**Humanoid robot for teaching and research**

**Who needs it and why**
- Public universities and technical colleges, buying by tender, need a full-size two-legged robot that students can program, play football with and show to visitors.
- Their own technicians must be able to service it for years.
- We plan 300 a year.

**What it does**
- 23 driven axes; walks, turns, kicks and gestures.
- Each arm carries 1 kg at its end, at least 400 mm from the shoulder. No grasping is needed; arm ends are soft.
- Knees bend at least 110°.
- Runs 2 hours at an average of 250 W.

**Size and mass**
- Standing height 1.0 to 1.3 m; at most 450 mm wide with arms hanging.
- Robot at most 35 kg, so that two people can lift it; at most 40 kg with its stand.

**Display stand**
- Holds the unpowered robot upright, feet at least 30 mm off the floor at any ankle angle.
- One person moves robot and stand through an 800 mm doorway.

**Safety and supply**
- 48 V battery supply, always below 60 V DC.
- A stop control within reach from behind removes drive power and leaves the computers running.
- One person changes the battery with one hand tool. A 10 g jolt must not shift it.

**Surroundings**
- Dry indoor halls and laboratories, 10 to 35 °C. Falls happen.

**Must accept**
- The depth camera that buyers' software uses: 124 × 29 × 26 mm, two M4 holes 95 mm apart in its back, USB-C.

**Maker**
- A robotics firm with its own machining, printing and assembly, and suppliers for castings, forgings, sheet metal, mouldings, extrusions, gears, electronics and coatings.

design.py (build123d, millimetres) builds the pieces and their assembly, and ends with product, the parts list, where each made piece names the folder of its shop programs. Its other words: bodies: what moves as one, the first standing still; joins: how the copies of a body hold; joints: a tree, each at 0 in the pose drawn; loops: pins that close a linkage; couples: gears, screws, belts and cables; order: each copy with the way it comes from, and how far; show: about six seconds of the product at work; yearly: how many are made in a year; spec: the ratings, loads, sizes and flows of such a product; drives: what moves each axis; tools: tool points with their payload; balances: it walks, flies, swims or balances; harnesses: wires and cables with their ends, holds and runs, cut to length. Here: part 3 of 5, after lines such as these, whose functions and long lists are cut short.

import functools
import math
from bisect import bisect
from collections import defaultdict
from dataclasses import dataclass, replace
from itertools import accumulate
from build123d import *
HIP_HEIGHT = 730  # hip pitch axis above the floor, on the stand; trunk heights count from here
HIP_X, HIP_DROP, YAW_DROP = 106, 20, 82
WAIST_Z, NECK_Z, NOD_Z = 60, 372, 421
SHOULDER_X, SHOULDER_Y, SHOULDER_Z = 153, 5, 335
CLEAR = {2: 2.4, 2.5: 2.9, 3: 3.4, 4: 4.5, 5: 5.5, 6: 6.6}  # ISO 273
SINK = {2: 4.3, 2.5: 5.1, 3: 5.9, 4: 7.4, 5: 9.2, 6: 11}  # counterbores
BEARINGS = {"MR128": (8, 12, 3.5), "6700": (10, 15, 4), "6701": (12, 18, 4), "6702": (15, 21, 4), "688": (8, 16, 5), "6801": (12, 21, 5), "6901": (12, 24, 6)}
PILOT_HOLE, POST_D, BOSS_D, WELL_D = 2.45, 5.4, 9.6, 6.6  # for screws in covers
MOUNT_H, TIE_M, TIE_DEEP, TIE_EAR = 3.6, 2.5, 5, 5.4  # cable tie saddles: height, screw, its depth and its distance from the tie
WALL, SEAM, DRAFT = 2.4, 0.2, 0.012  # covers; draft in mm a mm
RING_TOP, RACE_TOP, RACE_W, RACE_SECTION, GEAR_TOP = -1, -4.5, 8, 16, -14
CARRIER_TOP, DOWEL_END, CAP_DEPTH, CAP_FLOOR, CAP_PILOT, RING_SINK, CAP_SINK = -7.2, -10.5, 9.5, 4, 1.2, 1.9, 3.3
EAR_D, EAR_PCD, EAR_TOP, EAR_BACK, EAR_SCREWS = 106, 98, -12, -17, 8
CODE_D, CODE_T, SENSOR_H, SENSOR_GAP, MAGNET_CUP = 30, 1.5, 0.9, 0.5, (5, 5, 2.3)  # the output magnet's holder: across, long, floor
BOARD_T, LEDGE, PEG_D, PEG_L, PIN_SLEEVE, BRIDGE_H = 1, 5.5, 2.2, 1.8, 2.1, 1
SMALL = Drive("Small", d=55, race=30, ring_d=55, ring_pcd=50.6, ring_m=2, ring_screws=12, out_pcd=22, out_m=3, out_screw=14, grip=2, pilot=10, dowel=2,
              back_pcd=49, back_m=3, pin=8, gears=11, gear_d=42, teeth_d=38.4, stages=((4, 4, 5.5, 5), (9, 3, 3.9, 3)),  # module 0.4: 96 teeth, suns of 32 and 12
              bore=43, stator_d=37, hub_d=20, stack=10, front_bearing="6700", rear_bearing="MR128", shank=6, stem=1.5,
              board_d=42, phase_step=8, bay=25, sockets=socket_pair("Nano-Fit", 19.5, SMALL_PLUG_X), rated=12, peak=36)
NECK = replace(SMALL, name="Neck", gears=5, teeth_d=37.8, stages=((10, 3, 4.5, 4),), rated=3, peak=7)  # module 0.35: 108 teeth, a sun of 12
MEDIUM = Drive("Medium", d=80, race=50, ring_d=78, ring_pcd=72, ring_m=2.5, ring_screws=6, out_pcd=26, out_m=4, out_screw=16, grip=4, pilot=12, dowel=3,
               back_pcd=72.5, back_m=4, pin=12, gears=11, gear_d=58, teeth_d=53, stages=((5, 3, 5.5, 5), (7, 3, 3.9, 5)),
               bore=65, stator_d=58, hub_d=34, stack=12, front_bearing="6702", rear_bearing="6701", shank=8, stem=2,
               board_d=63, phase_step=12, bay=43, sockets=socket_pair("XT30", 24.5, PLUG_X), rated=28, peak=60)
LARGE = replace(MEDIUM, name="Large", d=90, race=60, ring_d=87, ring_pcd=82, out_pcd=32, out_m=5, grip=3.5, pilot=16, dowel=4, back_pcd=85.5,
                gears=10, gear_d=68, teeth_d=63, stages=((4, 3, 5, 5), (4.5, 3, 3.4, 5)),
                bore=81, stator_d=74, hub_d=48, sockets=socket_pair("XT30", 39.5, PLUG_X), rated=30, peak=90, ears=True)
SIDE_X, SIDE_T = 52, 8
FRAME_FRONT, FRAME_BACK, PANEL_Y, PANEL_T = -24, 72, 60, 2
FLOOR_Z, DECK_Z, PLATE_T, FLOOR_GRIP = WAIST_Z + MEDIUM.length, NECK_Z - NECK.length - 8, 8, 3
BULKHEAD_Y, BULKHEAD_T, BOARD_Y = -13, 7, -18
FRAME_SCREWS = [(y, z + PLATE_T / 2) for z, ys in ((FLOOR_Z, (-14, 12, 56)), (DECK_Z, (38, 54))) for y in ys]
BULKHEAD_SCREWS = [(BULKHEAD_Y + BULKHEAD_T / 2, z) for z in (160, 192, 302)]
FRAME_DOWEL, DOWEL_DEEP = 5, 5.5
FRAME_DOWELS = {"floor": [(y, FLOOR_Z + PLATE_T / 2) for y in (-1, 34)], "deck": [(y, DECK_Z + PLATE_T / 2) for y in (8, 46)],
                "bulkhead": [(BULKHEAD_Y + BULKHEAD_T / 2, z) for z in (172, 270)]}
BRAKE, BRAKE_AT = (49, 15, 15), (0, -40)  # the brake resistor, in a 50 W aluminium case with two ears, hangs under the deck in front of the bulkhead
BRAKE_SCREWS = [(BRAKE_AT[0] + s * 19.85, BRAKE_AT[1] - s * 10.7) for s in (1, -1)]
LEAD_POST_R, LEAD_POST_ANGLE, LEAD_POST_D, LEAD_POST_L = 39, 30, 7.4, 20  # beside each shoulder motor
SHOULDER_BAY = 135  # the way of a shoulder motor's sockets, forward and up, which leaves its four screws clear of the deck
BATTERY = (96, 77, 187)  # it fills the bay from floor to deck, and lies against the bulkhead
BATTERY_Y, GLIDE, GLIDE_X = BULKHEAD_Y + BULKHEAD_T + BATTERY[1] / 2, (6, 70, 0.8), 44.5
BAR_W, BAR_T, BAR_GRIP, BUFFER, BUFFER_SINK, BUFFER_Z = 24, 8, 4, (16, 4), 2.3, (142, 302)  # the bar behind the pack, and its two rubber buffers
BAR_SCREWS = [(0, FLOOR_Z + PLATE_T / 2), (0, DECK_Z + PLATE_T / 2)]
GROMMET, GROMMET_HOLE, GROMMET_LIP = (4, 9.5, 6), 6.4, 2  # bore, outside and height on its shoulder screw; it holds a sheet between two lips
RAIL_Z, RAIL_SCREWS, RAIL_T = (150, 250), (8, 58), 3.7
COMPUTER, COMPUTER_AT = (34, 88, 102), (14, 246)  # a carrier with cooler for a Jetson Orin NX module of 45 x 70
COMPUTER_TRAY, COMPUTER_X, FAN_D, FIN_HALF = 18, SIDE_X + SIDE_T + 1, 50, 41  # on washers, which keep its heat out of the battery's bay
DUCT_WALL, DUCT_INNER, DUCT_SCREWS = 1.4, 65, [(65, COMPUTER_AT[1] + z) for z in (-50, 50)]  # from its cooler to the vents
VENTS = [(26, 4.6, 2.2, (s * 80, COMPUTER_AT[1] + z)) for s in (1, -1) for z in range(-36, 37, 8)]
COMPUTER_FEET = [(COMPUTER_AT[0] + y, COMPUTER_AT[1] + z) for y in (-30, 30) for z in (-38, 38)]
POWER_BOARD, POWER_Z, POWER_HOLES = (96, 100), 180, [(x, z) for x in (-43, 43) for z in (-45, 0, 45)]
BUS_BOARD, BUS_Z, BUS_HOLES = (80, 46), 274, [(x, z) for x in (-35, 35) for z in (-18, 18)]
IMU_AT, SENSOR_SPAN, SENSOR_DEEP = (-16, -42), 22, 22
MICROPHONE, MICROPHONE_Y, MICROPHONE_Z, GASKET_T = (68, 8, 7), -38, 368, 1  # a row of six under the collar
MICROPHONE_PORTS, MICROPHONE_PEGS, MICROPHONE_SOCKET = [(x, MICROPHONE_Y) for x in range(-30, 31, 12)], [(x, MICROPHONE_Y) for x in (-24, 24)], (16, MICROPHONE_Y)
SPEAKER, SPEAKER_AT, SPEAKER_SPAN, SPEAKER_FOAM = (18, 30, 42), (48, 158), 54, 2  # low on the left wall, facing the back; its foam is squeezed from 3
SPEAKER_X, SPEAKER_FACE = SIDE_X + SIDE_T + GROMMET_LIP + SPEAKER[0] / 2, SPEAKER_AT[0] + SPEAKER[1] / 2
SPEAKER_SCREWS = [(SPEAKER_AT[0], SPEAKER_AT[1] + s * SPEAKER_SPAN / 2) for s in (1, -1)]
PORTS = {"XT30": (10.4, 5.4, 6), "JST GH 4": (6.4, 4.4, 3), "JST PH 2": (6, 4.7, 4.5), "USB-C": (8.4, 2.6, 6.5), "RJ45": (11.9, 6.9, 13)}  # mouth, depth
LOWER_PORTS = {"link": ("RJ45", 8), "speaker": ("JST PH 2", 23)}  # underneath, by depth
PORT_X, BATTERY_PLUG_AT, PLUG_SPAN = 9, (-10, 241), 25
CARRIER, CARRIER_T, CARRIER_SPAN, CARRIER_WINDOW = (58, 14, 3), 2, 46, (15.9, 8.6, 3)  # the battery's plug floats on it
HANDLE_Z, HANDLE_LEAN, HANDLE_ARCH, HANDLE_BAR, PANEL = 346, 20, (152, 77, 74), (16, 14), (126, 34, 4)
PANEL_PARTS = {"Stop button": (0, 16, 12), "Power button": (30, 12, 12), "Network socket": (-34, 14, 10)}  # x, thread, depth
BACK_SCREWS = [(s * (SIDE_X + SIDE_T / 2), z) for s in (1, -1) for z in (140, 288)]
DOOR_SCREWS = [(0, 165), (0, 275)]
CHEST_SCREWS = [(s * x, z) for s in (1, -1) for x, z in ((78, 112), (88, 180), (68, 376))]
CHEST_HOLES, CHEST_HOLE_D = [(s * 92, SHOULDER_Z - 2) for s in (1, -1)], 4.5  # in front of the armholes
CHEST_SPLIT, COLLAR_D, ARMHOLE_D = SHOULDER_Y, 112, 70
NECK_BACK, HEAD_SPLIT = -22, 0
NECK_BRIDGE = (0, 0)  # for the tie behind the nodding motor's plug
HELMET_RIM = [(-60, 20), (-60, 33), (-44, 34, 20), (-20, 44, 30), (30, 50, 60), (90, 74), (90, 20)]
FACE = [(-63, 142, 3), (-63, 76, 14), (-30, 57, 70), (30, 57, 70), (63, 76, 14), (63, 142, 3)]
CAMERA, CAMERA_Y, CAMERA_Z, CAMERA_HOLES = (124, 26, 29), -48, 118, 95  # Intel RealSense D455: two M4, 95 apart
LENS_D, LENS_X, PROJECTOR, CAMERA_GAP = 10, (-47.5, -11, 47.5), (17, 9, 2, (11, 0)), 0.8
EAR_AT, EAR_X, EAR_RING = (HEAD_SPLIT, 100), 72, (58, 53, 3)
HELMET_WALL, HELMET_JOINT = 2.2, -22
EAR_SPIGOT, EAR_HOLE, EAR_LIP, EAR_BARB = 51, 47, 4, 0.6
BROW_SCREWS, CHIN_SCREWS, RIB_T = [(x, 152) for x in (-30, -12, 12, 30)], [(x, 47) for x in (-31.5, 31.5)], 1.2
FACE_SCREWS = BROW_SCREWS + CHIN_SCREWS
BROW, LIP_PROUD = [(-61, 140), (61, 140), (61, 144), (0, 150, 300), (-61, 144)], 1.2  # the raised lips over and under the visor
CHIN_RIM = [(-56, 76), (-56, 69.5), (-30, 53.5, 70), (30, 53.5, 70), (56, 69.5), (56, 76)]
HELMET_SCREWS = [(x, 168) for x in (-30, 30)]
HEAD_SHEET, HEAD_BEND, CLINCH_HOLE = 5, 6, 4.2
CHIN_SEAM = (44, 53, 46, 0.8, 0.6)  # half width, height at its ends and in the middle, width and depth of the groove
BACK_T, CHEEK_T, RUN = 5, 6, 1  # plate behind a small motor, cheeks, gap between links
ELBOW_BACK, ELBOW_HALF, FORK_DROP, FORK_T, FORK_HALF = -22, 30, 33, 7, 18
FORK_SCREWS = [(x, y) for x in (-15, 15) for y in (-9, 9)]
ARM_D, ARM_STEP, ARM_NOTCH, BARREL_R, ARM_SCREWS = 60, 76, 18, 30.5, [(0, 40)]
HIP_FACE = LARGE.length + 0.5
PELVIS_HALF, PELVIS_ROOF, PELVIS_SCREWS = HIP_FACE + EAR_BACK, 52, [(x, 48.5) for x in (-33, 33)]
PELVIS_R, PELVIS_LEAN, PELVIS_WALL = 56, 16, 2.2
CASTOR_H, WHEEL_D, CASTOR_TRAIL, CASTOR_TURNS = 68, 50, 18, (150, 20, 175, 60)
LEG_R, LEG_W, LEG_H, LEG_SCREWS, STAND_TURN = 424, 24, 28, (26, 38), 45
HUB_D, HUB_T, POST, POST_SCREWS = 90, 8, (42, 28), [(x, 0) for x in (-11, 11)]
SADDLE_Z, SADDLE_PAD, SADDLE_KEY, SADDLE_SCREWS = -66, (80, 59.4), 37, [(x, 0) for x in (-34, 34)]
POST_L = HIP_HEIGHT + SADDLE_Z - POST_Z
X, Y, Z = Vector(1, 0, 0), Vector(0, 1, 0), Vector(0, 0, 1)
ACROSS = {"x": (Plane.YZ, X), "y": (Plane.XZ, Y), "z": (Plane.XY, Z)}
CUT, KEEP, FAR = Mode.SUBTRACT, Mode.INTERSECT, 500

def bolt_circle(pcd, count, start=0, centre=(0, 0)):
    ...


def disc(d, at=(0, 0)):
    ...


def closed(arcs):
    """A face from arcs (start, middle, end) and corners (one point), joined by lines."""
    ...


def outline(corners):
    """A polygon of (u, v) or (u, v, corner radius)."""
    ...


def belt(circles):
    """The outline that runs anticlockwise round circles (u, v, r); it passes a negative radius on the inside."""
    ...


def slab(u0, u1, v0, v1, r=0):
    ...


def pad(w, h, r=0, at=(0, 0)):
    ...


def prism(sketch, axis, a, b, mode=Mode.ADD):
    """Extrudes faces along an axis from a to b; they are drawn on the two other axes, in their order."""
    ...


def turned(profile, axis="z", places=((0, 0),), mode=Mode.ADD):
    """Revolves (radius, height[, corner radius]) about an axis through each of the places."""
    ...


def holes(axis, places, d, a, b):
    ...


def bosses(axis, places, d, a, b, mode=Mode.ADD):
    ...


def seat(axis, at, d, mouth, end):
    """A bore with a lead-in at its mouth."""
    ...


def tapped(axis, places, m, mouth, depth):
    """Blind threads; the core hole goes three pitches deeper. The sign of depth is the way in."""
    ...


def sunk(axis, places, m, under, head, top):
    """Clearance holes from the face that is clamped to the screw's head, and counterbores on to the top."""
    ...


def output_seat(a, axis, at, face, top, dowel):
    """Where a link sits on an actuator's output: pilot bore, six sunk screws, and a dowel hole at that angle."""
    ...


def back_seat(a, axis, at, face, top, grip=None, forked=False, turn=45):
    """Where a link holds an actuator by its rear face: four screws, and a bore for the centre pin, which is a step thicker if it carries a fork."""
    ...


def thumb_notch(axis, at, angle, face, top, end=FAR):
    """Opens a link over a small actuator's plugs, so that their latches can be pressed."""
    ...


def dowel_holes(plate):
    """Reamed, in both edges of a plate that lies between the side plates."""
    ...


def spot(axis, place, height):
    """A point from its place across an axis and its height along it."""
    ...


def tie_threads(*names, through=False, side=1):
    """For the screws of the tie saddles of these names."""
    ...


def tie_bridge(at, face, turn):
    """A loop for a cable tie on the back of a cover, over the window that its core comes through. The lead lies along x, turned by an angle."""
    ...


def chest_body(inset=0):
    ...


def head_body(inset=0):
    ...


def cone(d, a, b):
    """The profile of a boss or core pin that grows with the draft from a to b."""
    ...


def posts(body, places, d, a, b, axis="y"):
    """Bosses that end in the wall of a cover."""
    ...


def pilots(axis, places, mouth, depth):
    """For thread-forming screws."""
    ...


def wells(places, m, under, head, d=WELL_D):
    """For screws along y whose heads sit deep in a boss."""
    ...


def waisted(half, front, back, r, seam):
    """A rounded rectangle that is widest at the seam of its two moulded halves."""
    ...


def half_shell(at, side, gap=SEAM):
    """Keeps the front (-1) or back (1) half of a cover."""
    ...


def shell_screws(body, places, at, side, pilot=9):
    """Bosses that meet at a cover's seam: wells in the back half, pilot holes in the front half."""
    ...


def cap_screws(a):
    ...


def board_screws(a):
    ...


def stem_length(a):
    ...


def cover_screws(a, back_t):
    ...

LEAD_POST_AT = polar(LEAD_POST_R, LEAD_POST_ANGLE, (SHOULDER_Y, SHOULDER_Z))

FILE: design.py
def make_side_plate():
    """Dowelled to floor, deck and bulkhead; carries a shoulder motor, a computer with its air duct, two battery rails and on the left the speaker"""
    inner, outer = SIDE_X, SIDE_X + SIDE_T
    with BuildPart() as part:
        prism(outline([(FRAME_FRONT, FLOOR_Z - 2), (FRAME_BACK, FLOOR_Z - 2), (FRAME_BACK, DECK_Z + 4, 4), (PANEL_Y, DECK_Z + 4, 4.5), (PANEL_Y, 364, 4), (FRAME_FRONT, 364, 22)]), "x", inner, outer)
        prism([slab(0, back, low, high, 8) for back, low, high in ((42, 159, 200), (58, 216, 241), (58, 259, 277))] + [slab(36, 58, 294, 312, 7)], "x", inner, outer, CUT)
        back_seat(SMALL, "x", (SHOULDER_Y, SHOULDER_Z), outer, inner, SMALL.grip, turn=SHOULDER_BAY + 45)
        thumb_notch("x", (SHOULDER_Y, SHOULDER_Z), SHOULDER_BAY, inner, outer)
        sunk("x", FRAME_SCREWS, 4, inner, inner + 3.5, outer)
        sunk("x", BULKHEAD_SCREWS, 3, inner, inner + 4, outer)
        sunk("x", COMPUTER_FEET, 3, outer, outer - 4, inner)
        holes("x", [(y, z) for y in RAIL_SCREWS for z in RAIL_Z], 2, inner, outer)
        tapped("y", BACK_SCREWS[:2], 3, FRAME_BACK, -7.5)
        tapped("y", [(inner + SIDE_T / 2, HANDLE_Z + dz) for dz in (-9, 9)], 4, PANEL_Y, -10)
        tapped("y", [(inner + SIDE_T / 2, HANDLE_Z)], 3, PANEL_Y, -7.5)
        for place in sum(FRAME_DOWELS.values(), []):
            seat("x", place, FRAME_DOWEL, inner, outer)
        holes("x", SPEAKER_SCREWS + DUCT_SCREWS, 3, inner, outer)
        sunk("x", [LEAD_POST_AT], 3, outer, outer - 4, inner)
        tie_threads("computer link", "panel", through=True)
        tie_threads("low edge", "high edge")
    return part.part


def edge_threads(z):
    """In a plate between the side plates: threads for their screws, and one behind for the battery's bar."""
    for s in (1, -1):
        tapped("x", [p for p in FRAME_SCREWS if z < p[1] < z + PLATE_T], 4, s * SIDE_X, -s * 10)
    tapped("y", [(0, z + PLATE_T / 2)], 4, FRAME_BACK, -9.5)


def make_floor_plate():
    """The waist motor hangs under it and the battery stands on it"""
    with BuildPart() as part:
        prism(outline([(-SIDE_X, FRAME_BACK), (-SIDE_X, -40, 14), (SIDE_X, -40, 14), (SIDE_X, FRAME_BACK)]), "z", FLOOR_Z, FLOOR_Z + PLATE_T)
        prism(slab(-34, 34, 38, 58, 8), "z", 0, FAR, CUT)
        back_seat(MEDIUM, "z", (0, 0), FLOOR_Z, FLOOR_Z + PLATE_T, FLOOR_GRIP)
        edge_threads(FLOOR_Z)
        dowel_holes("floor")
        for s in (1, -1):
            tie_threads("floor", through=True, side=s)
    return part.part


def sensor_screws(at, span=SENSOR_SPAN):
    return [(at[0] + s * span / 2, at[1]) for s in (1, -1)]


COLLAR_SCREWS = [(s * 38, -24) for s in (1, -1)]


def make_deck_plate():
    """Carries the neck motor, the inertial unit and the brake resistor"""
    with BuildPart() as part:
        prism(outline([(-SIDE_X, FRAME_BACK), (-SIDE_X, -56, 18), (SIDE_X, -56, 18), (SIDE_X, FRAME_BACK)]), "z", DECK_Z, DECK_Z + PLATE_T)
        back_seat(NECK, "z", (0, 0), DECK_Z + PLATE_T, DECK_Z, NECK.grip)
        thumb_notch("z", (0, 0), 180, 0, FAR, 41)
        holes("z", sensor_screws(IMU_AT), 2.5, 0, FAR)
        holes("z", COLLAR_SCREWS + BRAKE_SCREWS, 3, 0, FAR)
        edge_threads(DECK_Z)
        dowel_holes("deck")
        tie_threads("deck", "nod", through=True)
        tie_threads("deck edge")
    return part.part


BOARD_POSTS = [(x, z + POWER_Z) for x, z in POWER_HOLES] + [(x, z + BUS_Z) for x, z in BUS_HOLES]


def make_bulkhead():
    """The front wall of the battery bay, with posts for two boards"""
    with BuildPart() as part:
        prism(slab(-SIDE_X, SIDE_X, FLOOR_Z + PLATE_T + 2, DECK_Z - 2), "y", BULKHEAD_Y, BULKHEAD_Y + BULKHEAD_T)
        prism([slab(-32, 32, 140, 186, 8), slab(-32, 32, 196, 228, 8), slab(-26, 26, 256, 302, 8), pad(37, 15, 4.4, BATTERY_PLUG_AT)], "y", -FAR, FAR, CUT)
        holes("y", sensor_screws(BATTERY_PLUG_AT, CARRIER_SPAN), 3, -FAR, FAR)
        bosses("y", BOARD_POSTS, 7, BOARD_Y, BULKHEAD_Y)
        tapped("y", BOARD_POSTS, 3, BOARD_Y, 7.5)
        for s in (1, -1):
            tapped("x", BULKHEAD_SCREWS, 3, s * SIDE_X, -s * 7)
        dowel_holes("bulkhead")
        tie_threads("brake", through=True)
    return part.part


CARRIER_HOLES = [(place, d) for span, d in ((PLUG_SPAN, CLEAR[2.5]), (CARRIER_SPAN, GROMMET_HOLE)) for place in sensor_screws((0, 0), span)]


def make_plug_carrier():
    """Hangs in two grommets, which let the battery's plug follow the pack by 0.6 each way; the bay stops the pack within 0.3"""
    with BuildPart() as part:
        prism(pad(*CARRIER), "z", 0, CARRIER_T)
        prism([pad(*CARRIER_WINDOW), *(disc(d, place) for place, d in CARRIER_HOLES)], "z", 0, CARRIER_T, CUT)
    return part.part


def make_battery_bar():
    """Screwed to floor and deck; its two buffers press the pack against the bulkhead with about 350 N"""
    back = FRAME_BACK + BAR_T
    with BuildPart() as part:
        prism(slab(-BAR_W / 2, BAR_W / 2, FLOOR_Z - 2, DECK_Z + PLATE_T + 2, 4), "y", FRAME_BACK, back)
        holes("y", [(0, z) for z in BUFFER_Z], BUFFER[0] + 2, FRAME_BACK, FRAME_BACK + BUFFER_SINK)
        sunk("y", BAR_SCREWS, 4, FRAME_BACK, FRAME_BACK + BAR_GRIP, back)
        holes("y", DOOR_SCREWS, 3, FRAME_BACK, back)
    return part.part


def make_air_duct():
    """Shuts a computer's cooler in, so that its blower draws from the chest, which is open at the waist, and blows out through the back's vents"""
    (y, z), t, wall = COMPUTER_AT, DUCT_WALL, SIDE_X + SIDE_T
    tray, top, front, rear, half = COMPUTER_X + COMPUTER_TRAY + SEAM, COMPUTER_X + COMPUTER[0] + SEAM, y - COMPUTER[1] / 2 + 6, y + COMPUTER[1] / 2 + SEAM, FIN_HALF + SEAM
    room = chest_body(WALL + 0.4)
    with BuildPart() as part:
        prism(outline([(tray, front - t), (top + t, front - t), (top + t, 100), (DUCT_INNER - t, 100), (DUCT_INNER - t, rear), (tray, rear)]), "z", z - half - t, z + half + t)
        add(room, mode=KEEP)
        prism(slab(DUCT_INNER, top, front, FAR), "z", z - half, z + half, CUT)
        for u, v in DUCT_SCREWS:
            prism(belt([(u, v, 5), (u, z + math.copysign(half + 5, v - z), 5)]), "x", wall, DUCT_INNER)
            prism(pad(10, 5, at=(u, z + math.copysign(half + 2.5, v - z))), "x", wall, DUCT_INNER)
        holes("x", DUCT_SCREWS, CLEAR[3], wall, DUCT_INNER)
        holes("x", [COMPUTER_AT], FAN_D - 4, top, FAR)
    return part.part


def make_battery_rail():
    """Its back is z = 0 and it runs along x"""
    half = (RAIL_SCREWS[1] - RAIL_SCREWS[0]) / 2
    with BuildPart() as part:
        prism(outline([(-37, 0), (37, 0), (37, 1.5), (31, RAIL_T), (-31, RAIL_T), (-37, 1.5)]), "y", -6, 6)
        sunk("z", [(-half, 0), (half, 0)], 2, 0, 1.4, RAIL_T)
    return part.part


PANEL_SCREWS = [(s * (SIDE_X + SIDE_T / 2), 0) for s in (1, -1)]
HANDLE_SCREWS = [(x, dz) for x, _ in PANEL_SCREWS for dz in (-9, 9)]


def make_switch_panel():
    """Drawn flat; two screws of its own hold it, and the handle's pass through it"""
    with BuildPart() as part:
        prism(pad(*PANEL), "z", 0, PANEL_T)
        holes("z", HANDLE_SCREWS, CLEAR[4], 0, PANEL_T)
        holes("z", PANEL_SCREWS, CLEAR[3], 0, PANEL_T)
        for x, d, _ in PANEL_PARTS.values():
            holes("z", [(x, 0)], d + 0.2, 0, PANEL_T)
    return part.part


def make_handle():
    """About the middle of its feet: an arch that rises behind the neck."""
    x, half, (high, bend), (wide, thick) = SIDE_X + SIDE_T / 2, HANDLE_ARCH[0] / 2, HANDLE_ARCH[1:], HANDLE_BAR
    outer, inner = [(half, 0), (half, high, bend)], [(half - wide, high - wide, bend - wide), (half - wide, 0)]
    arch = outline(inner + outer + [(-u, *rest) for u, *rest in (inner + outer)[::-1]])
    with BuildPart() as part:
        extrude(Pos(0, 31, 0) * Rot(90 - HANDLE_LEAN, 0, 0) * arch, amount=thick / 2, both=True)
        fillet([e for e in part.edges() if e.center().Z > 5 and abs(e.length - thick) > 0.01], 4)
        prism([pad(12, 30, 4, (s * x, 0)) for s in (1, -1)], "y", 0, 24)
        prism([slab(s * (x - 6), s * (half + 1), -15, 15, 4) for s in (1, -1)], "y", 24, 45)
        sunk("y", HANDLE_SCREWS, 4, 0, 10, FAR)
        holes("y", PANEL_SCREWS, WELL_D, 0, 3.5)
    return part.part


@functools.cache
def chest_wall():
    return chest_body().cut(chest_body(WALL))


def door_outline(gap):
    return slab(gap - 49.5, 49.5 - gap, FLOOR_Z - 4 + gap, DECK_Z + 11 - gap, 6)


def chest_ports(mode):
    """The openings that lie on the seam: for the arms and their leads, the neck and the waist."""
    return [bosses("x", [(SHOULDER_Y, SHOULDER_Z)], ARMHOLE_D, -125, 125, mode), bosses("z", [(0, CHEST_SPLIT)], COLLAR_D, 340, 398, mode),
            prism(waisted(66, -52, 60, 24, CHEST_SPLIT), "z", 76, 95, mode)]


def speaker_mouth(inset=0):
    return pad(SPEAKER[0] - 2 * inset, SPEAKER[2] - 2 * inset, 4 - inset, (SPEAKER_X, SPEAKER_AT[1]))


def speaker_spout():
    """Leads the sound from the speaker's foam ring, which it squeezes by a third, to the grille"""
    start = Pos(0, SPEAKER_FACE + SPEAKER_FOAM, 0)
    outside, inside = (extrude(start * (Plane.XZ * speaker_mouth(inset)), amount=30, dir=Y, taper=taper, mode=Mode.PRIVATE) for inset, taper in ((0.4, -0.7), (2, 0.7)))
    return outside - inside

def make_chest_cover(side):
    """The silver chest (-1) and the vented back (1)."""
    wall, clip, spout = chest_wall(), chest_body(1), speaker_spout()
    with BuildPart() as part:
        add(wall)
        half_shell(CHEST_SPLIT, side, 0)
        shell_screws(clip, CHEST_SCREWS, CHEST_SPLIT, side, 22)
        chest_ports(CUT)
        if side < 0:
            turned(cone(CHEST_HOLE_D, -ARMHOLE_D / 2, -FAR), "y", CHEST_HOLES, CUT)
        else:
            posts(clip, BACK_SCREWS, BOSS_D, FRAME_BACK, FAR)
            wells(BACK_SCREWS, 3, FRAME_BACK, FRAME_BACK + 3.5)
            add(spout & clip)
            grille = [pad(11, 3.4, 1.6, (SPEAKER_X, SPEAKER_AT[1] + z)) for z in range(-15, 16, 6)]
            prism([door_outline(0), pad(132, 33, 6, (0, HANDLE_Z + 1)), *(pad(*vent) for vent in VENTS), *grille], "y", 52, FAR, CUT)
    return part.part


def make_battery_door():
    """A skin on the battery's bar, with which it comes off"""
    wall, clip, bar = chest_wall(), chest_body(1), FRAME_BACK + BAR_T
    with BuildPart() as part:
        add(wall)
        prism(door_outline(0.3), "y", 55, FAR, KEEP)
        posts(clip, DOOR_SCREWS, BOSS_D, bar, FAR)
        ribs = prism([slab(x - 1.2, x + 1.2, 126, 314) for x in (-10, 10)], "y", bar, FAR, Mode.PRIVATE)
        add([rib & clip for rib in ribs.solids()])
        sunk("y", DOOR_SCREWS, 3, bar, bar + 3, FAR)
        holes("y", BAR_SCREWS, SINK[4], bar, FAR)
    return part.part


def microphone_outline():
    return pad(*MICROPHONE[:2], 2, (0, MICROPHONE_Y))


def make_collar():
    """The microphones hang under a pad in its front, each sealed to a short inlet of its own."""
    wall, clip, deck = chest_wall(), chest_body(1), DECK_Z + PLATE_T
    with BuildPart() as part:
        add(wall)
        add(prism(microphone_outline(), "z", MICROPHONE_Z, FAR, Mode.PRIVATE) & clip)
        bosses("z", [(0, CHEST_SPLIT)], COLLAR_D - 0.6, 340, FAR, KEEP)
        bosses("z", MICROPHONE_PEGS, 2, MICROPHONE_Z, MICROPHONE_Z - 3)
        add([post & clip for post in bosses("z", COLLAR_SCREWS, BOSS_D, deck, FAR, Mode.PRIVATE).solids()])
        prism(belt([(0, 0, 33.5), (0, 70, 33.5)]), "z", deck, FAR, CUT)  # open behind for the head's leads
        holes("z", MICROPHONE_PORTS, 2, deck, FAR)
        sunk("z", COLLAR_SCREWS, 3, deck, deck + 4, FAR)
    return part.part


def make_board(size, places):
    with BuildPart() as part:
        prism(pad(*size), "z", 0, 1.6)
        holes("z", places, 3.2, 0, 1.6)
    return part.part


def make_power_board():
    return make_board(POWER_BOARD, POWER_HOLES)


def make_bus_board():
    return make_board(BUS_BOARD, BUS_HOLES)


def make_battery():
    with BuildPart() as part:
        prism(pad(*BATTERY[:2], 6), "z", 0, BATTERY[2])
        prism(pad(44, 16, 5, (0, BATTERY[2] - 30)), "y", BATTERY[1] / 2 - 10, FAR, CUT)
        socket = (BATTERY_PLUG_AT[0], BATTERY_PLUG_AT[1] - FLOOR_Z - PLATE_T)
        prism(pad(15.7, 8.4, 3, socket), "y", -FAR, BULKHEAD_Y + 16 - BATTERY_Y, CUT)
        extrude(Pos(0, -BATTERY[1] / 2, 0) * (Plane.XZ * pad(17.7, 10.4, 4, socket)), amount=1.7, dir=Y, taper=30, mode=CUT)
    return part.part


def make_battery_plug():
    """An XT60 with two nuts in its flange: the pack slides onto it."""
    with BuildPart() as part:
        prism(pad(34, 12, 3), "z", -2, 2)
        prism(pad(15.5, 8.2, 3), "z", -15, 6)
        holes("z", sensor_screws((0, 0), PLUG_SPAN), 2.5, -2, 2)
    return part.part


def make_grommet():
    (bore, outside, high), lip, groove = GROMMET, GROMMET_LIP, GROMMET_HOLE / 2
    with BuildPart() as part:
        turned([(bore / 2, 0), (outside / 2, 0, 0.8), (outside / 2, lip), (groove, lip), (groove, high - lip), (outside / 2, high - lip), (outside / 2, high, 0.8), (bore / 2, high)])
    return part.part


def make_shoulder_screw():
    """Its shoulder is as long as a grommet."""
    bore, _, high = GROMMET
    with BuildPart() as part:
        turned([(0, -high - 6), (1.15, -high - 6), (1.5, -high - 5.6), (1.5, -high), (bore / 2, -high), (bore / 2, 0), (4, 0), (4, 2.7), (3.7, 3), (0, 3)])
        prism(outline(bolt_circle(2 / math.cos(math.pi / 6), 6)), "z", 1, 3, CUT)
    return part.part


def make_buffer():
    with BuildPart() as part:
        bosses("z", [(0, 0)], BUFFER[0], 0, BUFFER[1])
    return part.part


def make_glide_strip():
    with BuildPart() as part:
        prism(pad(*GLIDE[:2]), "z", 0, GLIDE[2])
    return part.part


def port(kind, axis, at, mouth, way=1):
    wide, high, deep = PORTS[kind]
    prism(pad(wide, high, at=at), axis, mouth, mouth + way * deep, CUT)


def make_computer(ports):
    """A carrier board in its tray, under a cooler whose blower drives the air along the fins; it stands on x = 0."""
    high, deep, tall = COMPUTER
    with BuildPart() as part:
        prism(pad(deep, tall, 5, COMPUTER_AT), "x", 0, COMPUTER_TRAY)
        prism([pad(deep - 14, 2, at=(COMPUTER_AT[0], COMPUTER_AT[1] + z)) for z in range(1 - FIN_HALF, FIN_HALF, 8)], "x", COMPUTER_TRAY, high)
        holes("x", [COMPUTER_AT], FAN_D + 4, COMPUTER_TRAY, high)
        bosses("x", [COMPUTER_AT], 20, COMPUTER_TRAY, high - 4)
        prism([Pos(*COMPUTER_AT) * Rot(0, 0, 30 * k) * slab(9, FAN_D / 2, -0.5, 0.5) for k in range(12)], "x", COMPUTER_TRAY + 1, high - 4)
        holes("x", COMPUTER_FEET, 3, 0, 8)
        for kind, z in ports.values():
            port(kind, "y", (PORT_X, z), COMPUTER_AT[0] - deep / 2)
        for kind, y in LOWER_PORTS.values():
            port(kind, "z", (PORT_X, y), COMPUTER_AT[1] - tall / 2)
    return part.part


def make_inertial_unit():
    """A small module with a screw ear at each end."""
    with BuildPart() as part:
        prism(pad(SENSOR_SPAN + 8, SENSOR_DEEP, 3), "z", 0, 2)
        prism(pad(SENSOR_SPAN - 7, SENSOR_DEEP, 2), "z", 2, 11)
        port("JST GH 4", "y", (0, 5), -SENSOR_DEEP / 2)
        holes("z", sensor_screws((0, 0)), CLEAR[2.5], 0, 2)
    return part.part


def make_microphone_gasket():
    with BuildPart() as part:
        prism(microphone_outline(), "z", MICROPHONE_Z - GASKET_T, MICROPHONE_Z)
        holes("z", MICROPHONE_PORTS + MICROPHONE_PEGS, 2.5, 0, FAR)
    return part.part


def make_microphones():
    top = MICROPHONE_Z - GASKET_T
    with BuildPart() as part:
        prism(microphone_outline(), "z", top - MICROPHONE[2], top)
        holes("z", MICROPHONE_PORTS, 1, top - 1, top)
        holes("z", MICROPHONE_PEGS, 2.5, top - 2.5, top)
        port("JST GH 4", "z", MICROPHONE_SOCKET, top - MICROPHONE[2])
    return part.part


def make_speaker():
    """A closed box with an oval cone in its rear face, and two ears for grommets."""
    ear, front = SPEAKER_X - SPEAKER[0] / 2, SPEAKER_FACE - SPEAKER[1]
    with BuildPart() as part:
        prism(speaker_mouth(), "y", front, SPEAKER_FACE)
        prism(speaker_mouth(2.5), "y", SPEAKER_FACE - 2, SPEAKER_FACE, CUT)
        prism(belt([(*place, 6) for place in SPEAKER_SCREWS]), "x", ear, ear + GROMMET[2] - 2 * GROMMET_LIP)
        holes("x", SPEAKER_SCREWS, GROMMET_HOLE, 0, FAR)
        port("JST PH 2", "y", (SPEAKER_X, SPEAKER_AT[1]), front)
    return part.part


def make_speaker_gasket():
    with BuildPart() as part:
        prism(speaker_mouth(), "y", SPEAKER_FACE, SPEAKER_FACE + SPEAKER_FOAM + 0.3)
        prism(speaker_mouth(2.5), "y", 0, FAR, CUT)
    return part.part


def make_panel_nut(d):
    with BuildPart() as part:
        prism(outline(bolt_circle((d + 3) / math.cos(math.pi / 6), 6)), "z", 0, 3)
        holes("z", [(0, 0)], d, 0, 3)
    return part.part


def make_panel_part(name, head_d, head_h):
    """A switch or socket with a threaded neck: its bezel stands on z = 0."""
    _, d, depth = PANEL_PARTS[name]
    with BuildPart() as part:
        turned([(0, -depth), (d / 2, -depth), (d / 2, 0), (d / 2 + 2, 0), (d / 2 + 2, 2), (d / 2 - 1, 2), (d / 2 - 1, head_h / 2 + 1), (head_d / 2, head_h / 2 + 1),
                (head_d / 2, head_h + 1, head_h / 4), (0, head_h + 1)])
    return part.part


def make_tie_mount():
    """A saddle with a screw ear; the tie passes along y under its bridge, and the lead lies along x on top."""
    with BuildPart() as part:
        prism(slab(-2.8, TIE_EAR + 3, -3, 3, 1), "z", 0, 1)
        prism(pad(5.6, 4), "z", 1, MOUNT_H)
        prism(slab(-1.6, 1.6, 1, 2.4), "y", -5, 5, CUT)
        holes("z", [(TIE_EAR, 0)], CLEAR[TIE_M], 0, 1)
    return part.part


def make_lead_post():
    """Screwed to the side plate; the arm's lead is tied into its groove"""
    r, top = LEAD_POST_D / 2, LEAD_POST_L
    with BuildPart() as part:
        turned([(0, 0), (r + 1, 0), (r, 6), (r, top - 5), (r - 0.8, top - 4.5), (r - 0.8, top - 1.5), (r, top - 1), (r - 0.6, top), (0, top)])
        pilots("z", [(0, 0)], 0, 11)
    return part.part


def make_brake_resistor():
    """It hangs under z = 0, and its two leads leave at its left end."""
    with BuildPart() as part:
        prism(pad(*BRAKE[:2], at=BRAKE_AT), "z", 0, -BRAKE[2])
        prism([pad(9.3, 8, at=place) for place in BRAKE_SCREWS], "z", 0, -2.5)
        holes("z", BRAKE_SCREWS, 3.2, 0, -2.5)
    return part.part


# ================================================================ neck and head
NECK_FOOT = NECK_Z - NOD_Z
NECK_COVER_SCREW = [(0, NECK_FOOT + 4)]


def make_neck_bracket():
    """About the nodding axis: a foot on the yaw output, and a round plate behind the nodding motor"""
    outer = NECK_BACK - BACK_T
    with BuildPart() as part:
        prism(outline([(outer, -12), (NECK_BACK + 3, -12, 6.2), (-10, -22, 6), (21, -22, 16), (21, 22, 16), (-10, 22, 6), (NECK_BACK + 3, 12, 6.2), (outer, 12)]), "z", NECK_FOOT, NECK_FOOT + 8)
        prism(belt([(0, 0, NECK.plate_d / 2), (-18, -29, -6), (-12, NECK_FOOT + 8, 0), (12, NECK_FOOT + 8, 0), (18, -29, -6)]), "x", outer, NECK_BACK)
        output_seat(NECK, "z", (0, 0), NECK_FOOT, NECK_FOOT + 8, 0)
        back_seat(NECK, "x", (0, 0), NECK_BACK, outer, NECK.grip, forked=True)
        thumb_notch("x", (0, 0), 0, NECK_BACK, outer)
        for s in (1, -1):
            tapped("y", NECK_COVER_SCREW, 2.5, s * 22, -s * 5)
    return part.part


def make_neck_cover(side):
    left, right = NECK_BACK - BACK_T, NECK_BACK + NECK.length - RUN
    with BuildPart() as part:
        bosses("x", [(0, 0)], 2 * BARREL_R, left, right)
        prism(outline([(left, -26, 12), (right - 0.5, -26, 20), (right - 0.5, 26, 20), (left, 26, 12)]), "z", NECK_FOOT + 0.5, -10)
        holes("x", [(0, 0)], NECK.plate_d + 0.5, -FAR, FAR)
        prism([outline([(left + 2, -22, 8), (right - 3, -22, 16), (right - 3, 22, 16), (left + 2, 22, 8)]), slab(-FAR, 0, -15, 15)], "z", -FAR, -10, CUT)
        half_shell(0, side)
        sunk("y", NECK_COVER_SCREW, 2.5, side * 22, side * 23.8, side * FAR)
        if side > 0:
            prism(slab(-FAR, NECK_BACK + 13, -13, 13, 3), "y", 10, FAR, CUT)  # for the plug
            tie_bridge(NECK_BRIDGE, BARREL_R, 0)
    return part.part


HEAD_FOOT = FORK_DROP + FORK_T
# the right half, from the bend up: a relief slot, a lug for the chin, and the wing for the camera
HEAD_PLATE = [(22, HEAD_FOOT + HEAD_SHEET + HEAD_BEND), (22, 57, 1.9), (26, 57, 1.9), (26, 42.5, 3), (36, 42.5, 5), (36, 96, 10), (54, 108, 5), (54, 128, 5), (36, 160, 5)]
CAMERA_SCREWS = [(s * CAMERA_HOLES / 2, CAMERA_Z) for s in (1, -1)]
CAMERA_WINDOW = (60, 26, 6, (0, CAMERA_Z))


def head_plate():
    return outline(HEAD_PLATE + [(-x, *rest) for x, *rest in HEAD_PLATE[::-1]])


def make_head_frame():
    """A bent sheet that stands on the head fork and carries the camera, and the helmet by its brow and its chin"""
    t, r, half = HEAD_SHEET, HEAD_BEND, HEAD_PLATE[0][0]
    with BuildPart() as part:
        prism(outline([(FORK_HALF, HEAD_FOOT), (FORK_HALF, HEAD_FOOT + t), (CAMERA_Y + t, HEAD_FOOT + t, r), (CAMERA_Y + t, 60), (CAMERA_Y, 60), (CAMERA_Y, HEAD_FOOT, r + t)]), "x", -half, half)
        prism(head_plate(), "y", CAMERA_Y, CAMERA_Y + t)
        prism(pad(*CAMERA_WINDOW), "y", -FAR, FAR, CUT)
        holes("y", CAMERA_SCREWS, CLEAR[4], -FAR, FAR)
        holes("y", FACE_SCREWS, CLEAR[3], -FAR, FAR)
        holes("z", FORK_SCREWS, CLINCH_HOLE, 0, HEAD_FOOT + t)
        tie_threads("head", through=True)
    return part.part


def make_clinch_nut():
    with BuildPart() as part:
        turned([(1.5, -0.9), (2.1, -0.9), (2.1, 0), (3.15, 0), (3.15, 1.5), (1.5, 1.5)])
    return part.part


def make_helmet(side):
    """Face half (-1) or back half (1); a ring over each ear's half spigots holds the two together at the sides."""
    outer, room, clip = head_body(), head_body(HELMET_WALL), head_body(1)
    with BuildPart() as part:
        add(outer)
        if side < 0:
            add(face_lips())
        add(bosses("x", [EAR_AT], EAR_RING[0], -FAR, FAR, Mode.PRIVATE) & prism(waisted(EAR_X, -80, 80, 0, HEAD_SPLIT), "z", 0, FAR, Mode.PRIVATE))
        bosses("x", [EAR_AT], EAR_SPIGOT, -EAR_X - 2, EAR_X + 2)
        add(room, mode=CUT)
        holes("x", [EAR_AT], EAR_HOLE, -FAR, FAR)
        holes("x", [EAR_AT], EAR_HOLE + 2, EAR_LIP - EAR_X, EAR_X - EAR_LIP)
        prism(outline(HELMET_RIM), "x", -FAR, FAR, CUT)
        half_shell(HEAD_SPLIT, side)
        shell_screws(clip, HELMET_SCREWS, HELMET_JOINT, side, 22)
        if side < 0:
            face_opening(CUT)
            add(chin_seam() - head_body(CHIN_SEAM[-1]), mode=CUT)
            posts(clip, FACE_SCREWS, POST_D, CAMERA_Y, -FAR)
            add(brow_ribs() & clip)
            pilots("y", BROW_SCREWS, CAMERA_Y, -21)
            pilots("y", CHIN_SCREWS, CAMERA_Y, -9.5)
    return part.part


def brow_ribs():
    """A web from post to post, and a rib from each up to the forehead."""
    (left, z), (right, _) = BROW_SCREWS[0], BROW_SCREWS[-1]
    comb = slab(left, right, z - RIB_T / 2, z + RIB_T / 2) + [slab(x - RIB_T / 2, x + RIB_T / 2, z - RIB_T / 2, HEAD_PLATE[-1][1]) for x, _ in BROW_SCREWS]
    return extrude(Pos(0, CAMERA_Y, 0) * (Plane.XZ * comb.face()), amount=32, dir=-Y, taper=-0.6, mode=Mode.PRIVATE)


def face_lips():
    """The helmet's own front, set forward along the brow and the chin bar."""
    return [lip & Pos(0, -LIP_PROUD, 0) * head_body() for lip in prism([outline(BROW), outline(CHIN_RIM)], "y", -90, -20, Mode.PRIVATE).solids()]


def chin_seam():
    half, ends, middle, wide, _ = CHIN_SEAM
    arc = lambda s: [Vector(-s * half, ends - s * wide / 2), Vector(0, middle - s * wide / 2), Vector(s * half, ends - s * wide / 2)]
    return prism((closed([arc(1), arc(-1)]) + slab(-wide / 2, wide / 2, 37, middle)).face(), "y", -90, -40, Mode.PRIVATE)


def face_opening(mode):
    return extrude(Pos(0, -88, 0) * (Plane.XZ * outline(FACE)), amount=50, dir=Y, taper=0.7, mode=mode)


def make_visor():
    """Bonded behind the rim of the face opening."""
    outer, room = head_body(2.35), head_body(4.2)
    with BuildPart() as part:
        add(outer)
        add(room, mode=CUT)
        prism(outline([(-80, 146), (-80, 78), (-34, 52, 70), (34, 52, 70), (80, 78), (80, 146)]), "y", -FAR, -38, KEEP)
        prism(pad(CAMERA[0] + 2 * CAMERA_GAP, CAMERA[2] + 2 * CAMERA_GAP, CAMERA[2] / 2, (0, CAMERA_Z)), "y", -FAR, 0, CUT)
    return part.part


def ear_ring_profile():
    (outside, bore, high), fit = EAR_RING, EAR_SPIGOT / 2 + 0.15
    return [(bore / 2, high), (outside / 2 - 1, high), (outside / 2, high - 1), (outside / 2, 0), (fit, 0), (fit, 1.8), (bore / 2, 1.8)]


def make_ear_ring():
    with BuildPart() as part:
        turned(ear_ring_profile())
    return part.part


def make_ear_cap():
    """Keeps the ring on. Two fingers snap in behind the helmet's lip; their 45 degree backs let go when it is prised."""
    r, plug, barb, catch = EAR_RING[1] / 2, EAR_HOLE / 2 - 0.25, EAR_HOLE / 2 + EAR_BARB, 0.2 - EAR_LIP
    with BuildPart() as part:
        turned([(0, 5), (r - 4, 5, 12), (r - 0.2, 3.4), (r - 0.2, 2), (plug, 2), (plug, catch), (barb, catch + plug - barb), (plug, catch - 3),
                (plug - 1.2, catch - 3), (plug - 1.2, 3), (0, 3)])
        prism([slab(-r, r, s * 4, s * r) for s in (1, -1)], "z", -1, -FAR, CUT)
        prism([slab(-r, r, s * 4, s * 5) for s in (1, -1)], "z", 2, -FAR, CUT)
    return part.part


def make_camera():
    """Its back is y = 0: a rounded case with a recessed front."""
    wide, deep, high = CAMERA
    with BuildPart() as part:
        prism(pad(wide, high, high / 2 - 0.1), "y", -deep, 0)
        fillet(part.faces().sort_by(Axis.Y)[0].edges(), 2)
        prism(pad(wide - 7, high - 7, high / 2 - 3.6), "y", -deep, 2 - deep, CUT)
        holes("y", [(x, 0) for x, _ in CAMERA_SCREWS], 4, 0, -7)
        port("USB-C", "y", (0, 0), 0, -1)
    return part.part


def make_camera_glass():
    """The camera's front, with two imagers, the colour lens and the projector."""
    wide, deep, high = CAMERA
    with BuildPart() as part:
        prism(pad(wide - 7, high - 7, high / 2 - 3.6), "y", 0.5 - deep, 2 - deep)
        holes("y", [(x, 0) for x in LENS_X], LENS_D, -deep, 1.5 - deep)
        prism(pad(*PROJECTOR), "y", -deep, 1.5 - deep, CUT)
    return part.part


def make_camera_lens():
    r, deep = LENS_D / 2, CAMERA[1]
    with BuildPart() as part:
        turned([(r - 2.5, 1.5 - deep), (r, 1.5 - deep), (r, 0.4 - deep), (r - 1.2, 0.4 - deep)], "y")
    return part.part


def make_camera_projector():
    deep = CAMERA[1]
    with BuildPart() as part:
        prism(pad(*PROJECTOR), "y", 0.7 - deep, 1.5 - deep)
        prism(pad(5, 5, 1, PROJECTOR[-1]), "y", -deep, 1.1 - deep, CUT)
    return part.part


# ================================================================ stand
def make_stand_leg():
    """A channel along +x; its underside is z = 0."""
    with BuildPart() as part:
        prism(slab(18, LEG_R + 10, -LEG_W / 2, LEG_W / 2, 3), "z", 0, LEG_H)
        prism(slab(50, LEG_R - 12, 3.5 - LEG_W / 2, LEG_W / 2 - 3.5, 6.5), "z", 4, LEG_H, CUT)
        tapped("z", [(x, 0) for x in LEG_SCREWS], 5, LEG_H, -14.5)
        holes("z", [(LEG_R, 0)], 8, 0, LEG_H)
    return part.part


def hub_screws():
    return [p for r in LEG_SCREWS for p in bolt_circle(2 * r, 4, STAND_TURN)]


def make_stand_hub():
    with BuildPart() as part:
        bosses("z", [(0, 0)], HUB_D, 0, HUB_T)
        sunk("z", hub_screws(), 5, 0, 3, HUB_T)
        holes("z", POST_SCREWS, CLEAR[6], 0, HUB_T)
    return part.part


def make_stand_post():
    """A flat bar with a waist above and a long slot below."""
    half, deep = POST[0] / 2, POST[1] / 2
    edge = [(half, 0), (half, 326, 20), (half - 2.5, 336, 20), (half - 2.5, 480, 20), (half, 490, 20), (half, POST_L)]
    with BuildPart() as part:
        prism(outline(edge + [(-x, *rest) for x, *rest in edge[::-1]]), "y", -deep, deep)
        prism(slab(-15, 15, 56, 228, 13), "y", -FAR, FAR, CUT)
        tapped("z", POST_SCREWS, 6, 0, 14)
        tapped("z", POST_SCREWS, 6, POST_L, -18)
    return part.part


def make_saddle():
    """About the hip axis. The pelvis lies with its two rings on the pad; the key in its window guides it, and a screw from below draws each ring down"""
    wide, half = SADDLE_PAD[0] / 2, SADDLE_PAD[1] / 2
    with BuildPart() as part:
        prism(outline([(-44, SADDLE_Z, 4), (44, SADDLE_Z, 4), (52, -34, 2), (-52, -34, 2)]), "x", -48, 48)
        holes("x", [(0, 0)], 2 * PELVIS_R + 1, -FAR, FAR)
        prism(slab(-half, half, SADDLE_Z, -37), "x", -wide, wide)
        holes("x", [(0, 0)], EAR_D, -FAR, FAR)
        prism(slab(-half, half, SADDLE_Z + 2, -37, 2), "x", -SADDLE_KEY / 2, SADDLE_KEY / 2)
        holes("x", [(0, 0)], LARGE.d + 2, -FAR, FAR)
        prism([slab(s * half, s * (half + 13), -50, 0) for s in (1, -1)], "x", -FAR, FAR, CUT)
        sunk("z", POST_SCREWS, 6, SADDLE_Z, SADDLE_Z + 3.5, 0)
        holes("z", SADDLE_SCREWS, CLEAR[6], SADDLE_Z, 0)
    return part.part


def make_castor_hood():
    """The stem stands on the z axis, over the floor at z = 0."""
    r = WHEEL_D / 2
    with BuildPart() as part:
        prism(belt([(CASTOR_TRAIL, r + 3, r - 1), (0, 52, 8), (0, 26, 8)]), "y", -7, 7)
        turned([(0, 24), (9, 24), (9, CASTOR_H - 6), (0, CASTOR_H - 6)])
        prism(outline(bolt_circle(15, 6)), "z", CASTOR_H - 6, CASTOR_H)
        bosses("z", [(0, 0)], 8, CASTOR_H, CASTOR_H + 15)
        holes("y", [(CASTOR_TRAIL, r)], 8.1, -FAR, FAR)
    return part.part


def make_castor_wheels():
    r = WHEEL_D / 2
    half = [(4, 7.2), (7, 7.2), (7, 9.5), (r, 9.5), (r, 22, 4), (14, 22), (13, 20), (11, 20), (10, 23), (0, 23)]
    with BuildPart() as part:
        turned(half + [(u, -v, *rest) for u, v, *rest in half[::-1]], "y", [(CASTOR_TRAIL, r)])
    return part.part


# ================================================================ putting it together
PLACES, BODIES, ACTUATORS = defaultdict(list), defaultdict(list, pelvis=[]), {}
ORDER, JOINS, JOINTS, LOOPS, COUPLES, MOTORS, TOOLS = [], [], [], [], [], [], []
SIDES = {1: "left", -1: "right"}


@dataclass
class Link:
    """A rigid body and its frame. Points and directions are given for the left side; side -1 mirrors them."""
    body: str
    frame: Location
    side: int = 1

    def point(self, p=(0, 0, 0)):
        x, y, z = p
        return (self.frame * Pos(self.side * x, y, z)).position

    def way(self, v):
        return self.point(v) - self.point()

    def at(self, p=(0, 0, 0), z=Z, x=None):
        return Plane(self.point(p), x_dir=self.way(x or (Y if abs(z.X) > 0.5 else X)), z_dir=self.way(z)).location

    def next(self, body, p=(0, 0, 0), turn=(0, 0, 0)):
        return Link(body, self.frame * Pos(self.side * p[0], *p[1:]) * Rot(turn[0], self.side * turn[1], self.side * turn[2]), self.side)

    def handed(self, piece):
        return f"{SIDES[self.side].capitalize()} {piece}"


def copy(piece, body, place):
    PLACES[piece].append(place)
    BODIES[body].append(f"{piece}-{len(PLACES[piece])}")
    return BODIES[body][-1]


class Kit:
    """A sub-assembly and its steps, in order."""

    def __init__(self, name):
        self.name, self.steps = name, []

    def step(self, names, way=None, travel=60):
        self.steps.append({"put": names, **({"from": way, "travel": travel} if self.steps else {})})
        return names

    def put(self, piece, link, way=Z, place=None, travel=60, join=None):
        name = copy(piece, link.body, place or link.frame)
        self.step([name], link.way(way), travel)
        if join:
            JOINS.append([name, *join])
        return name

    def fit(self, kit, link, way=Z, travel=90):
        ORDER.append({"group": kit.name, "steps": kit.steps})
        self.step(["@" + kit.name], link.way(way), travel)

    def fasten(self, piece, link, axis, places, height, out, join=None, travel=30):
        """Screws, nuts or inserts that bear at a height along an axis, and come from its + or - side."""
        way = ACROSS[axis][1] * out
        names = self.step([copy(piece, link.body, link.at(spot(axis, p, height), way)) for p in places], link.way(way), travel)
        JOINS.extend([name, *join] for name in names if join)
        return names

    @property
    def last(self):
        return self.steps[-1]["put"][-1]

    def on_output(self, a, link, axis, at, face, out, dowel):
        self.fasten(f"Screw M{a.out_m}x{a.out_screw}", link, axis, bolt_circle(a.out_pcd, 6, dowel + 30, at), face + out * a.grip, out)

    def on_back(self, a, link, axis, at, face, out, grip=None, turn=45):
        length = {2: 18, 3: 22, 4: 22, 5: 22, 7: 25}[grip or a.grip]
        self.fasten(f"Screw M{a.back_m}x{length}", link, axis, bolt_circle(a.back_pcd, 4, turn, at), face + out * (grip or a.grip), out)

    def bearing(self, kind, place, inner, outer, way, outer_place=None):
        """Both races; inner and outer are (body, the copy that the race is pressed on or into, if it is there yet)."""
        races = self.step([copy(f"{kind} {ring} race", body, at) for ring, (body, _), at in (("inner", inner, place), ("outer", outer, outer_place or place))], way)
        JOINS.extend([race, mate, "press"] for race, (_, mate) in zip(races, (inner, outer)) if mate)
        return races

def actuator(name, a, case, face, out, bay, output, dowel, pin=0):
    """Builds one actuator. Its case is part of one link, with the output face and its sockets' side given there; it turns another."""
    kit, place = Kit(f"{name} motor"), case.at(face, out, bay)
    size, motor = {"Neck": "Small", "Knee": "Large"}.get(a.name, a.name), SMALL if a is NECK else a
    still, rotor = Link(case.body, place), Link(f"{name} rotor", place)
    turning = Link(output.body, Plane(place.position, x_dir=output.way(dowel), z_dir=case.way(out)).location)
    motor_place, rear, front = place * Pos(0, 0, a.floor - motor.floor), still.way(-Z), still.way(Z)
    (_, _, front_w), hub = BEARINGS[a.front_bearing], Kit(f"{name} stator")

    shield = hub.put(f"{motor.name} end shield", still, place=motor_place)
    stator = hub.put(f"{motor.name} stator", still, Z, motor_place, join=(shield, "glue"))
    shaft = kit.put(f"{motor.name} rotor shaft", rotor, place=motor_place)
    magnets = kit.put(f"{motor.name} rotor", rotor, -Z, motor_place, join=(shaft, "glue"))
    first = kit.bearing(a.front_bearing, place * Pos(0, 0, a.hub_top - front_w), (rotor.body, shaft), (still.body, None), rear)
    kit.fit(hub, still, -Z, 40)
    second = kit.bearing(a.rear_bearing, place * Pos(0, 0, a.shield_back), (rotor.body, shaft), (still.body, None), rear)
    kit.put(f"Code disc {BEARINGS[a.rear_bearing][0]}", rotor, -Z, place * Pos(0, 0, a.shaft_end), join=(shaft, "glue"))
    housing = kit.put(f"{a.name} housing", still)

    ring, carrier, sun = kit.step([copy(f"{a.name} gear ring", still.body, place), copy(f"{a.name} planet carrier", turning.body, turning.frame),
                                   copy(f"{a.name} sun gear", rotor.body, place)], front)
    races = kit.bearing(f"{size} output bearing", place * Pos(0, 0, RACE_TOP - RACE_W), (turning.body, carrier), (still.body, housing), front)
    flange = kit.put(f"{size} output flange", turning, join=(races[0], "press"))
    kit.put(f"Dowel {a.dowel}x14", turning, Z, turning.at((a.out_pcd / 2, 0, DOWEL_END)), join=(flange, "press"))
    kit.put(f"{size} bearing ring" if name.endswith("roll") or a.ears else f"{size} black bearing ring", still)
    kit.fasten(f"Screw M{a.ring_m}x6", still, "z", bolt_circle(a.ring_pcd, a.ring_screws), RING_TOP - RING_SINK, 1)
    stem = kit.put(f"Encoder stem {stem_length(a)}", turning, -Z, place * Pos(0, 0, a.shaft_end + MAGNET_CUP[2]), join=(carrier, "press"))
    kit.put("Small encoder magnet" if motor is SMALL else "Output encoder magnet", turning, -Z, place * Pos(0, 0, a.shaft_end), join=(stem, "glue"))

    board, lid = {"Medium": "Large", "Large": "Hip pitch"}.get(a.name, motor.name), place * Pos(0, 0, a.rim)
    kit.on_board = Link(case.body, still.at((0, 0, a.board_z), -Z))
    kit.board = kit.put(f"{board} driver board", kit.on_board, join=(stator, "solder"))
    kit.fasten("Screw M2x6", still, "z", board_screws(a), a.board_z - BOARD_T, -1)
    kit.put(f"{motor.name} socket seal", still, -Z, lid, 20)
    back = Kit(f"{name} cap")
    cap = back.put(f"{motor.name} rear cap", still, place=lid)
    back.put("Small gap pad" if motor is SMALL else "Large gap pad", still, Z, lid, 10, (cap, "glue"))
    kit.fit(back, still, -Z, 20)
    kit.fasten("Screw M2x12", still, "z", cap_screws(a), CAP_SINK - a.length, -1)
    if pin:
        kit.pin = kit.put(f"{motor.name} centre pin {pin}", still, -Z, still.at((0, 0, -a.length - a.boss), -Z), join=(cap, "press"))
    else:
        kit.put("Cap plug", still, -Z, still.at((0, 0, -a.length), -Z), join=(cap, "press"))
    kit.spare = {ref: socket for ref, *socket in a.sockets}
    JOINS.extend([[first[1], shield, "glue"], [second[1], shield, "glue"], [ring, housing, "glue"], [sun, shaft, "glue"]])
    kit.drive, kit.case, kit.centre, kit.by, kit.gears = a, case.body, place.position, [stator, magnets], [sun, carrier]
    kit.housing, kit.cap, kit.bay, ACTUATORS[name] = housing, cap, case.way(bay), kit
    return kit


def joint(name, on, moves, axis, span, motor=None, speed=0, at=None, **more):
    """A hinge, and if it is driven its rotor, gearing and ratings; speed in rad/s."""
    way = moves.way(axis) * moves.side
    JOINTS.append({"name": name, "type": "hinge", "on": on.body, "moves": moves.body, "at": at or motor.centre, "axis": way, "range": span, **more})
    if motor:
        a, rotor = motor.drive, f"{name} rotor"
        JOINTS.append({"name": rotor, "type": "hinge", "on": motor.case, "moves": rotor, "at": motor.centre, "axis": way})
        COUPLES.append({"follows": rotor, "drive": name, "ratio": a.ratio if motor.case == on.body else -a.ratio, "between": motor.gears, "unit": True})
    if speed:
        drives(motor, name, speed)


def arms_lifted(*sides, by=80):
    """The hanging arms lie beside the hips, and go out before a wide swing of waist, hip or arm."""
    return {f"{side} shoulder roll": by for side in sides}


def drives(motor, name, speed, shared=None):
    a = motor.drive
    MOTORS.append({"joint": name, "by": motor.by, "rated": a.rated, "peak": a.peak, "speed": round(math.degrees(speed)), "brake": False, **({"with": shared} if shared else {})})


def fit_cheek(kit, piece, link, motor, kind, axis, face, out, place=None):
    """Presses a bearing by its inner ring against the shoulder of a motor's centre pin, and slides the cheek over it."""
    way = ACROSS[axis][1] * out
    kit.bearing(kind, link.at(ACROSS[axis][1] * face, way), (motor.case, motor.pin), (link.body, None), link.way(way))
    return kit.put(piece, link, way, place, 8)


def fit_roll_motor(kit, motor, link, cover, back_t):
    a = motor.drive
    kit.put(link.handed(cover), link, -Y, travel=70)
    kit.fasten("Screw M2.5x6", link, "x", cover_screws(a, back_t), a.d / 2, 1)
    kit.fit(motor, link, -Y)
    kit.on_back(a, link, "y", (0, 0), a.length / 2, 1)


pelvis = Link("pelvis", Pos(0, 0, HIP_HEIGHT))
trunk = pelvis.next("trunk")
neck = trunk.next("neck", (0, 0, NOD_Z))
head = neck.next("head")
robot, LINKS, NAMED = Kit("robot"), {}, {}


def build_pelvis():
    robot.put("Pelvis", pelvis)
    waist = actuator("waist", MEDIUM, trunk, (0, 0, WAIST_Z), -Z, -Y, pelvis, -Y, pin=10)
    joint("waist", pelvis, trunk, Z, [-58, 58], waist, 7.8, after=arms_lifted(*SIDES.values()))
    robot.fit(waist, pelvis)
    robot.fasten("Screw M4x20", pelvis, "z", bolt_circle(MEDIUM.out_pcd, 6), PELVIS_ROOF, -1)
    for s, side in SIDES.items():
        half = replace(pelvis, side=s)
        hip = LINKS[f"{side} hip"] = half.next(f"{side} hip", (HIP_X, 0, -HIP_DROP))
        motor = actuator(f"{side} hip pitch", LARGE, half, (HIP_FACE, 0, 0), X, Y, hip, Y)
        joint(f"{side} hip pitch", half, hip, X, [-118, 118], motor, 12.5, after=arms_lifted(side))
        robot.fit(motor, half, X)
        robot.fasten("Screw M4x12", half, "x", bolt_circle(EAR_PCD, EAR_SCREWS, 22.5), HIP_FACE + EAR_TOP, 1)
    for s, piece in ((-1, "Pelvis front cover"), (1, "Pelvis back cover")):
        robot.put(piece, pelvis, Y * s)
        robot.fasten("Screw M2.5x8", pelvis, "y", PELVIS_SCREWS, s * 37, s)
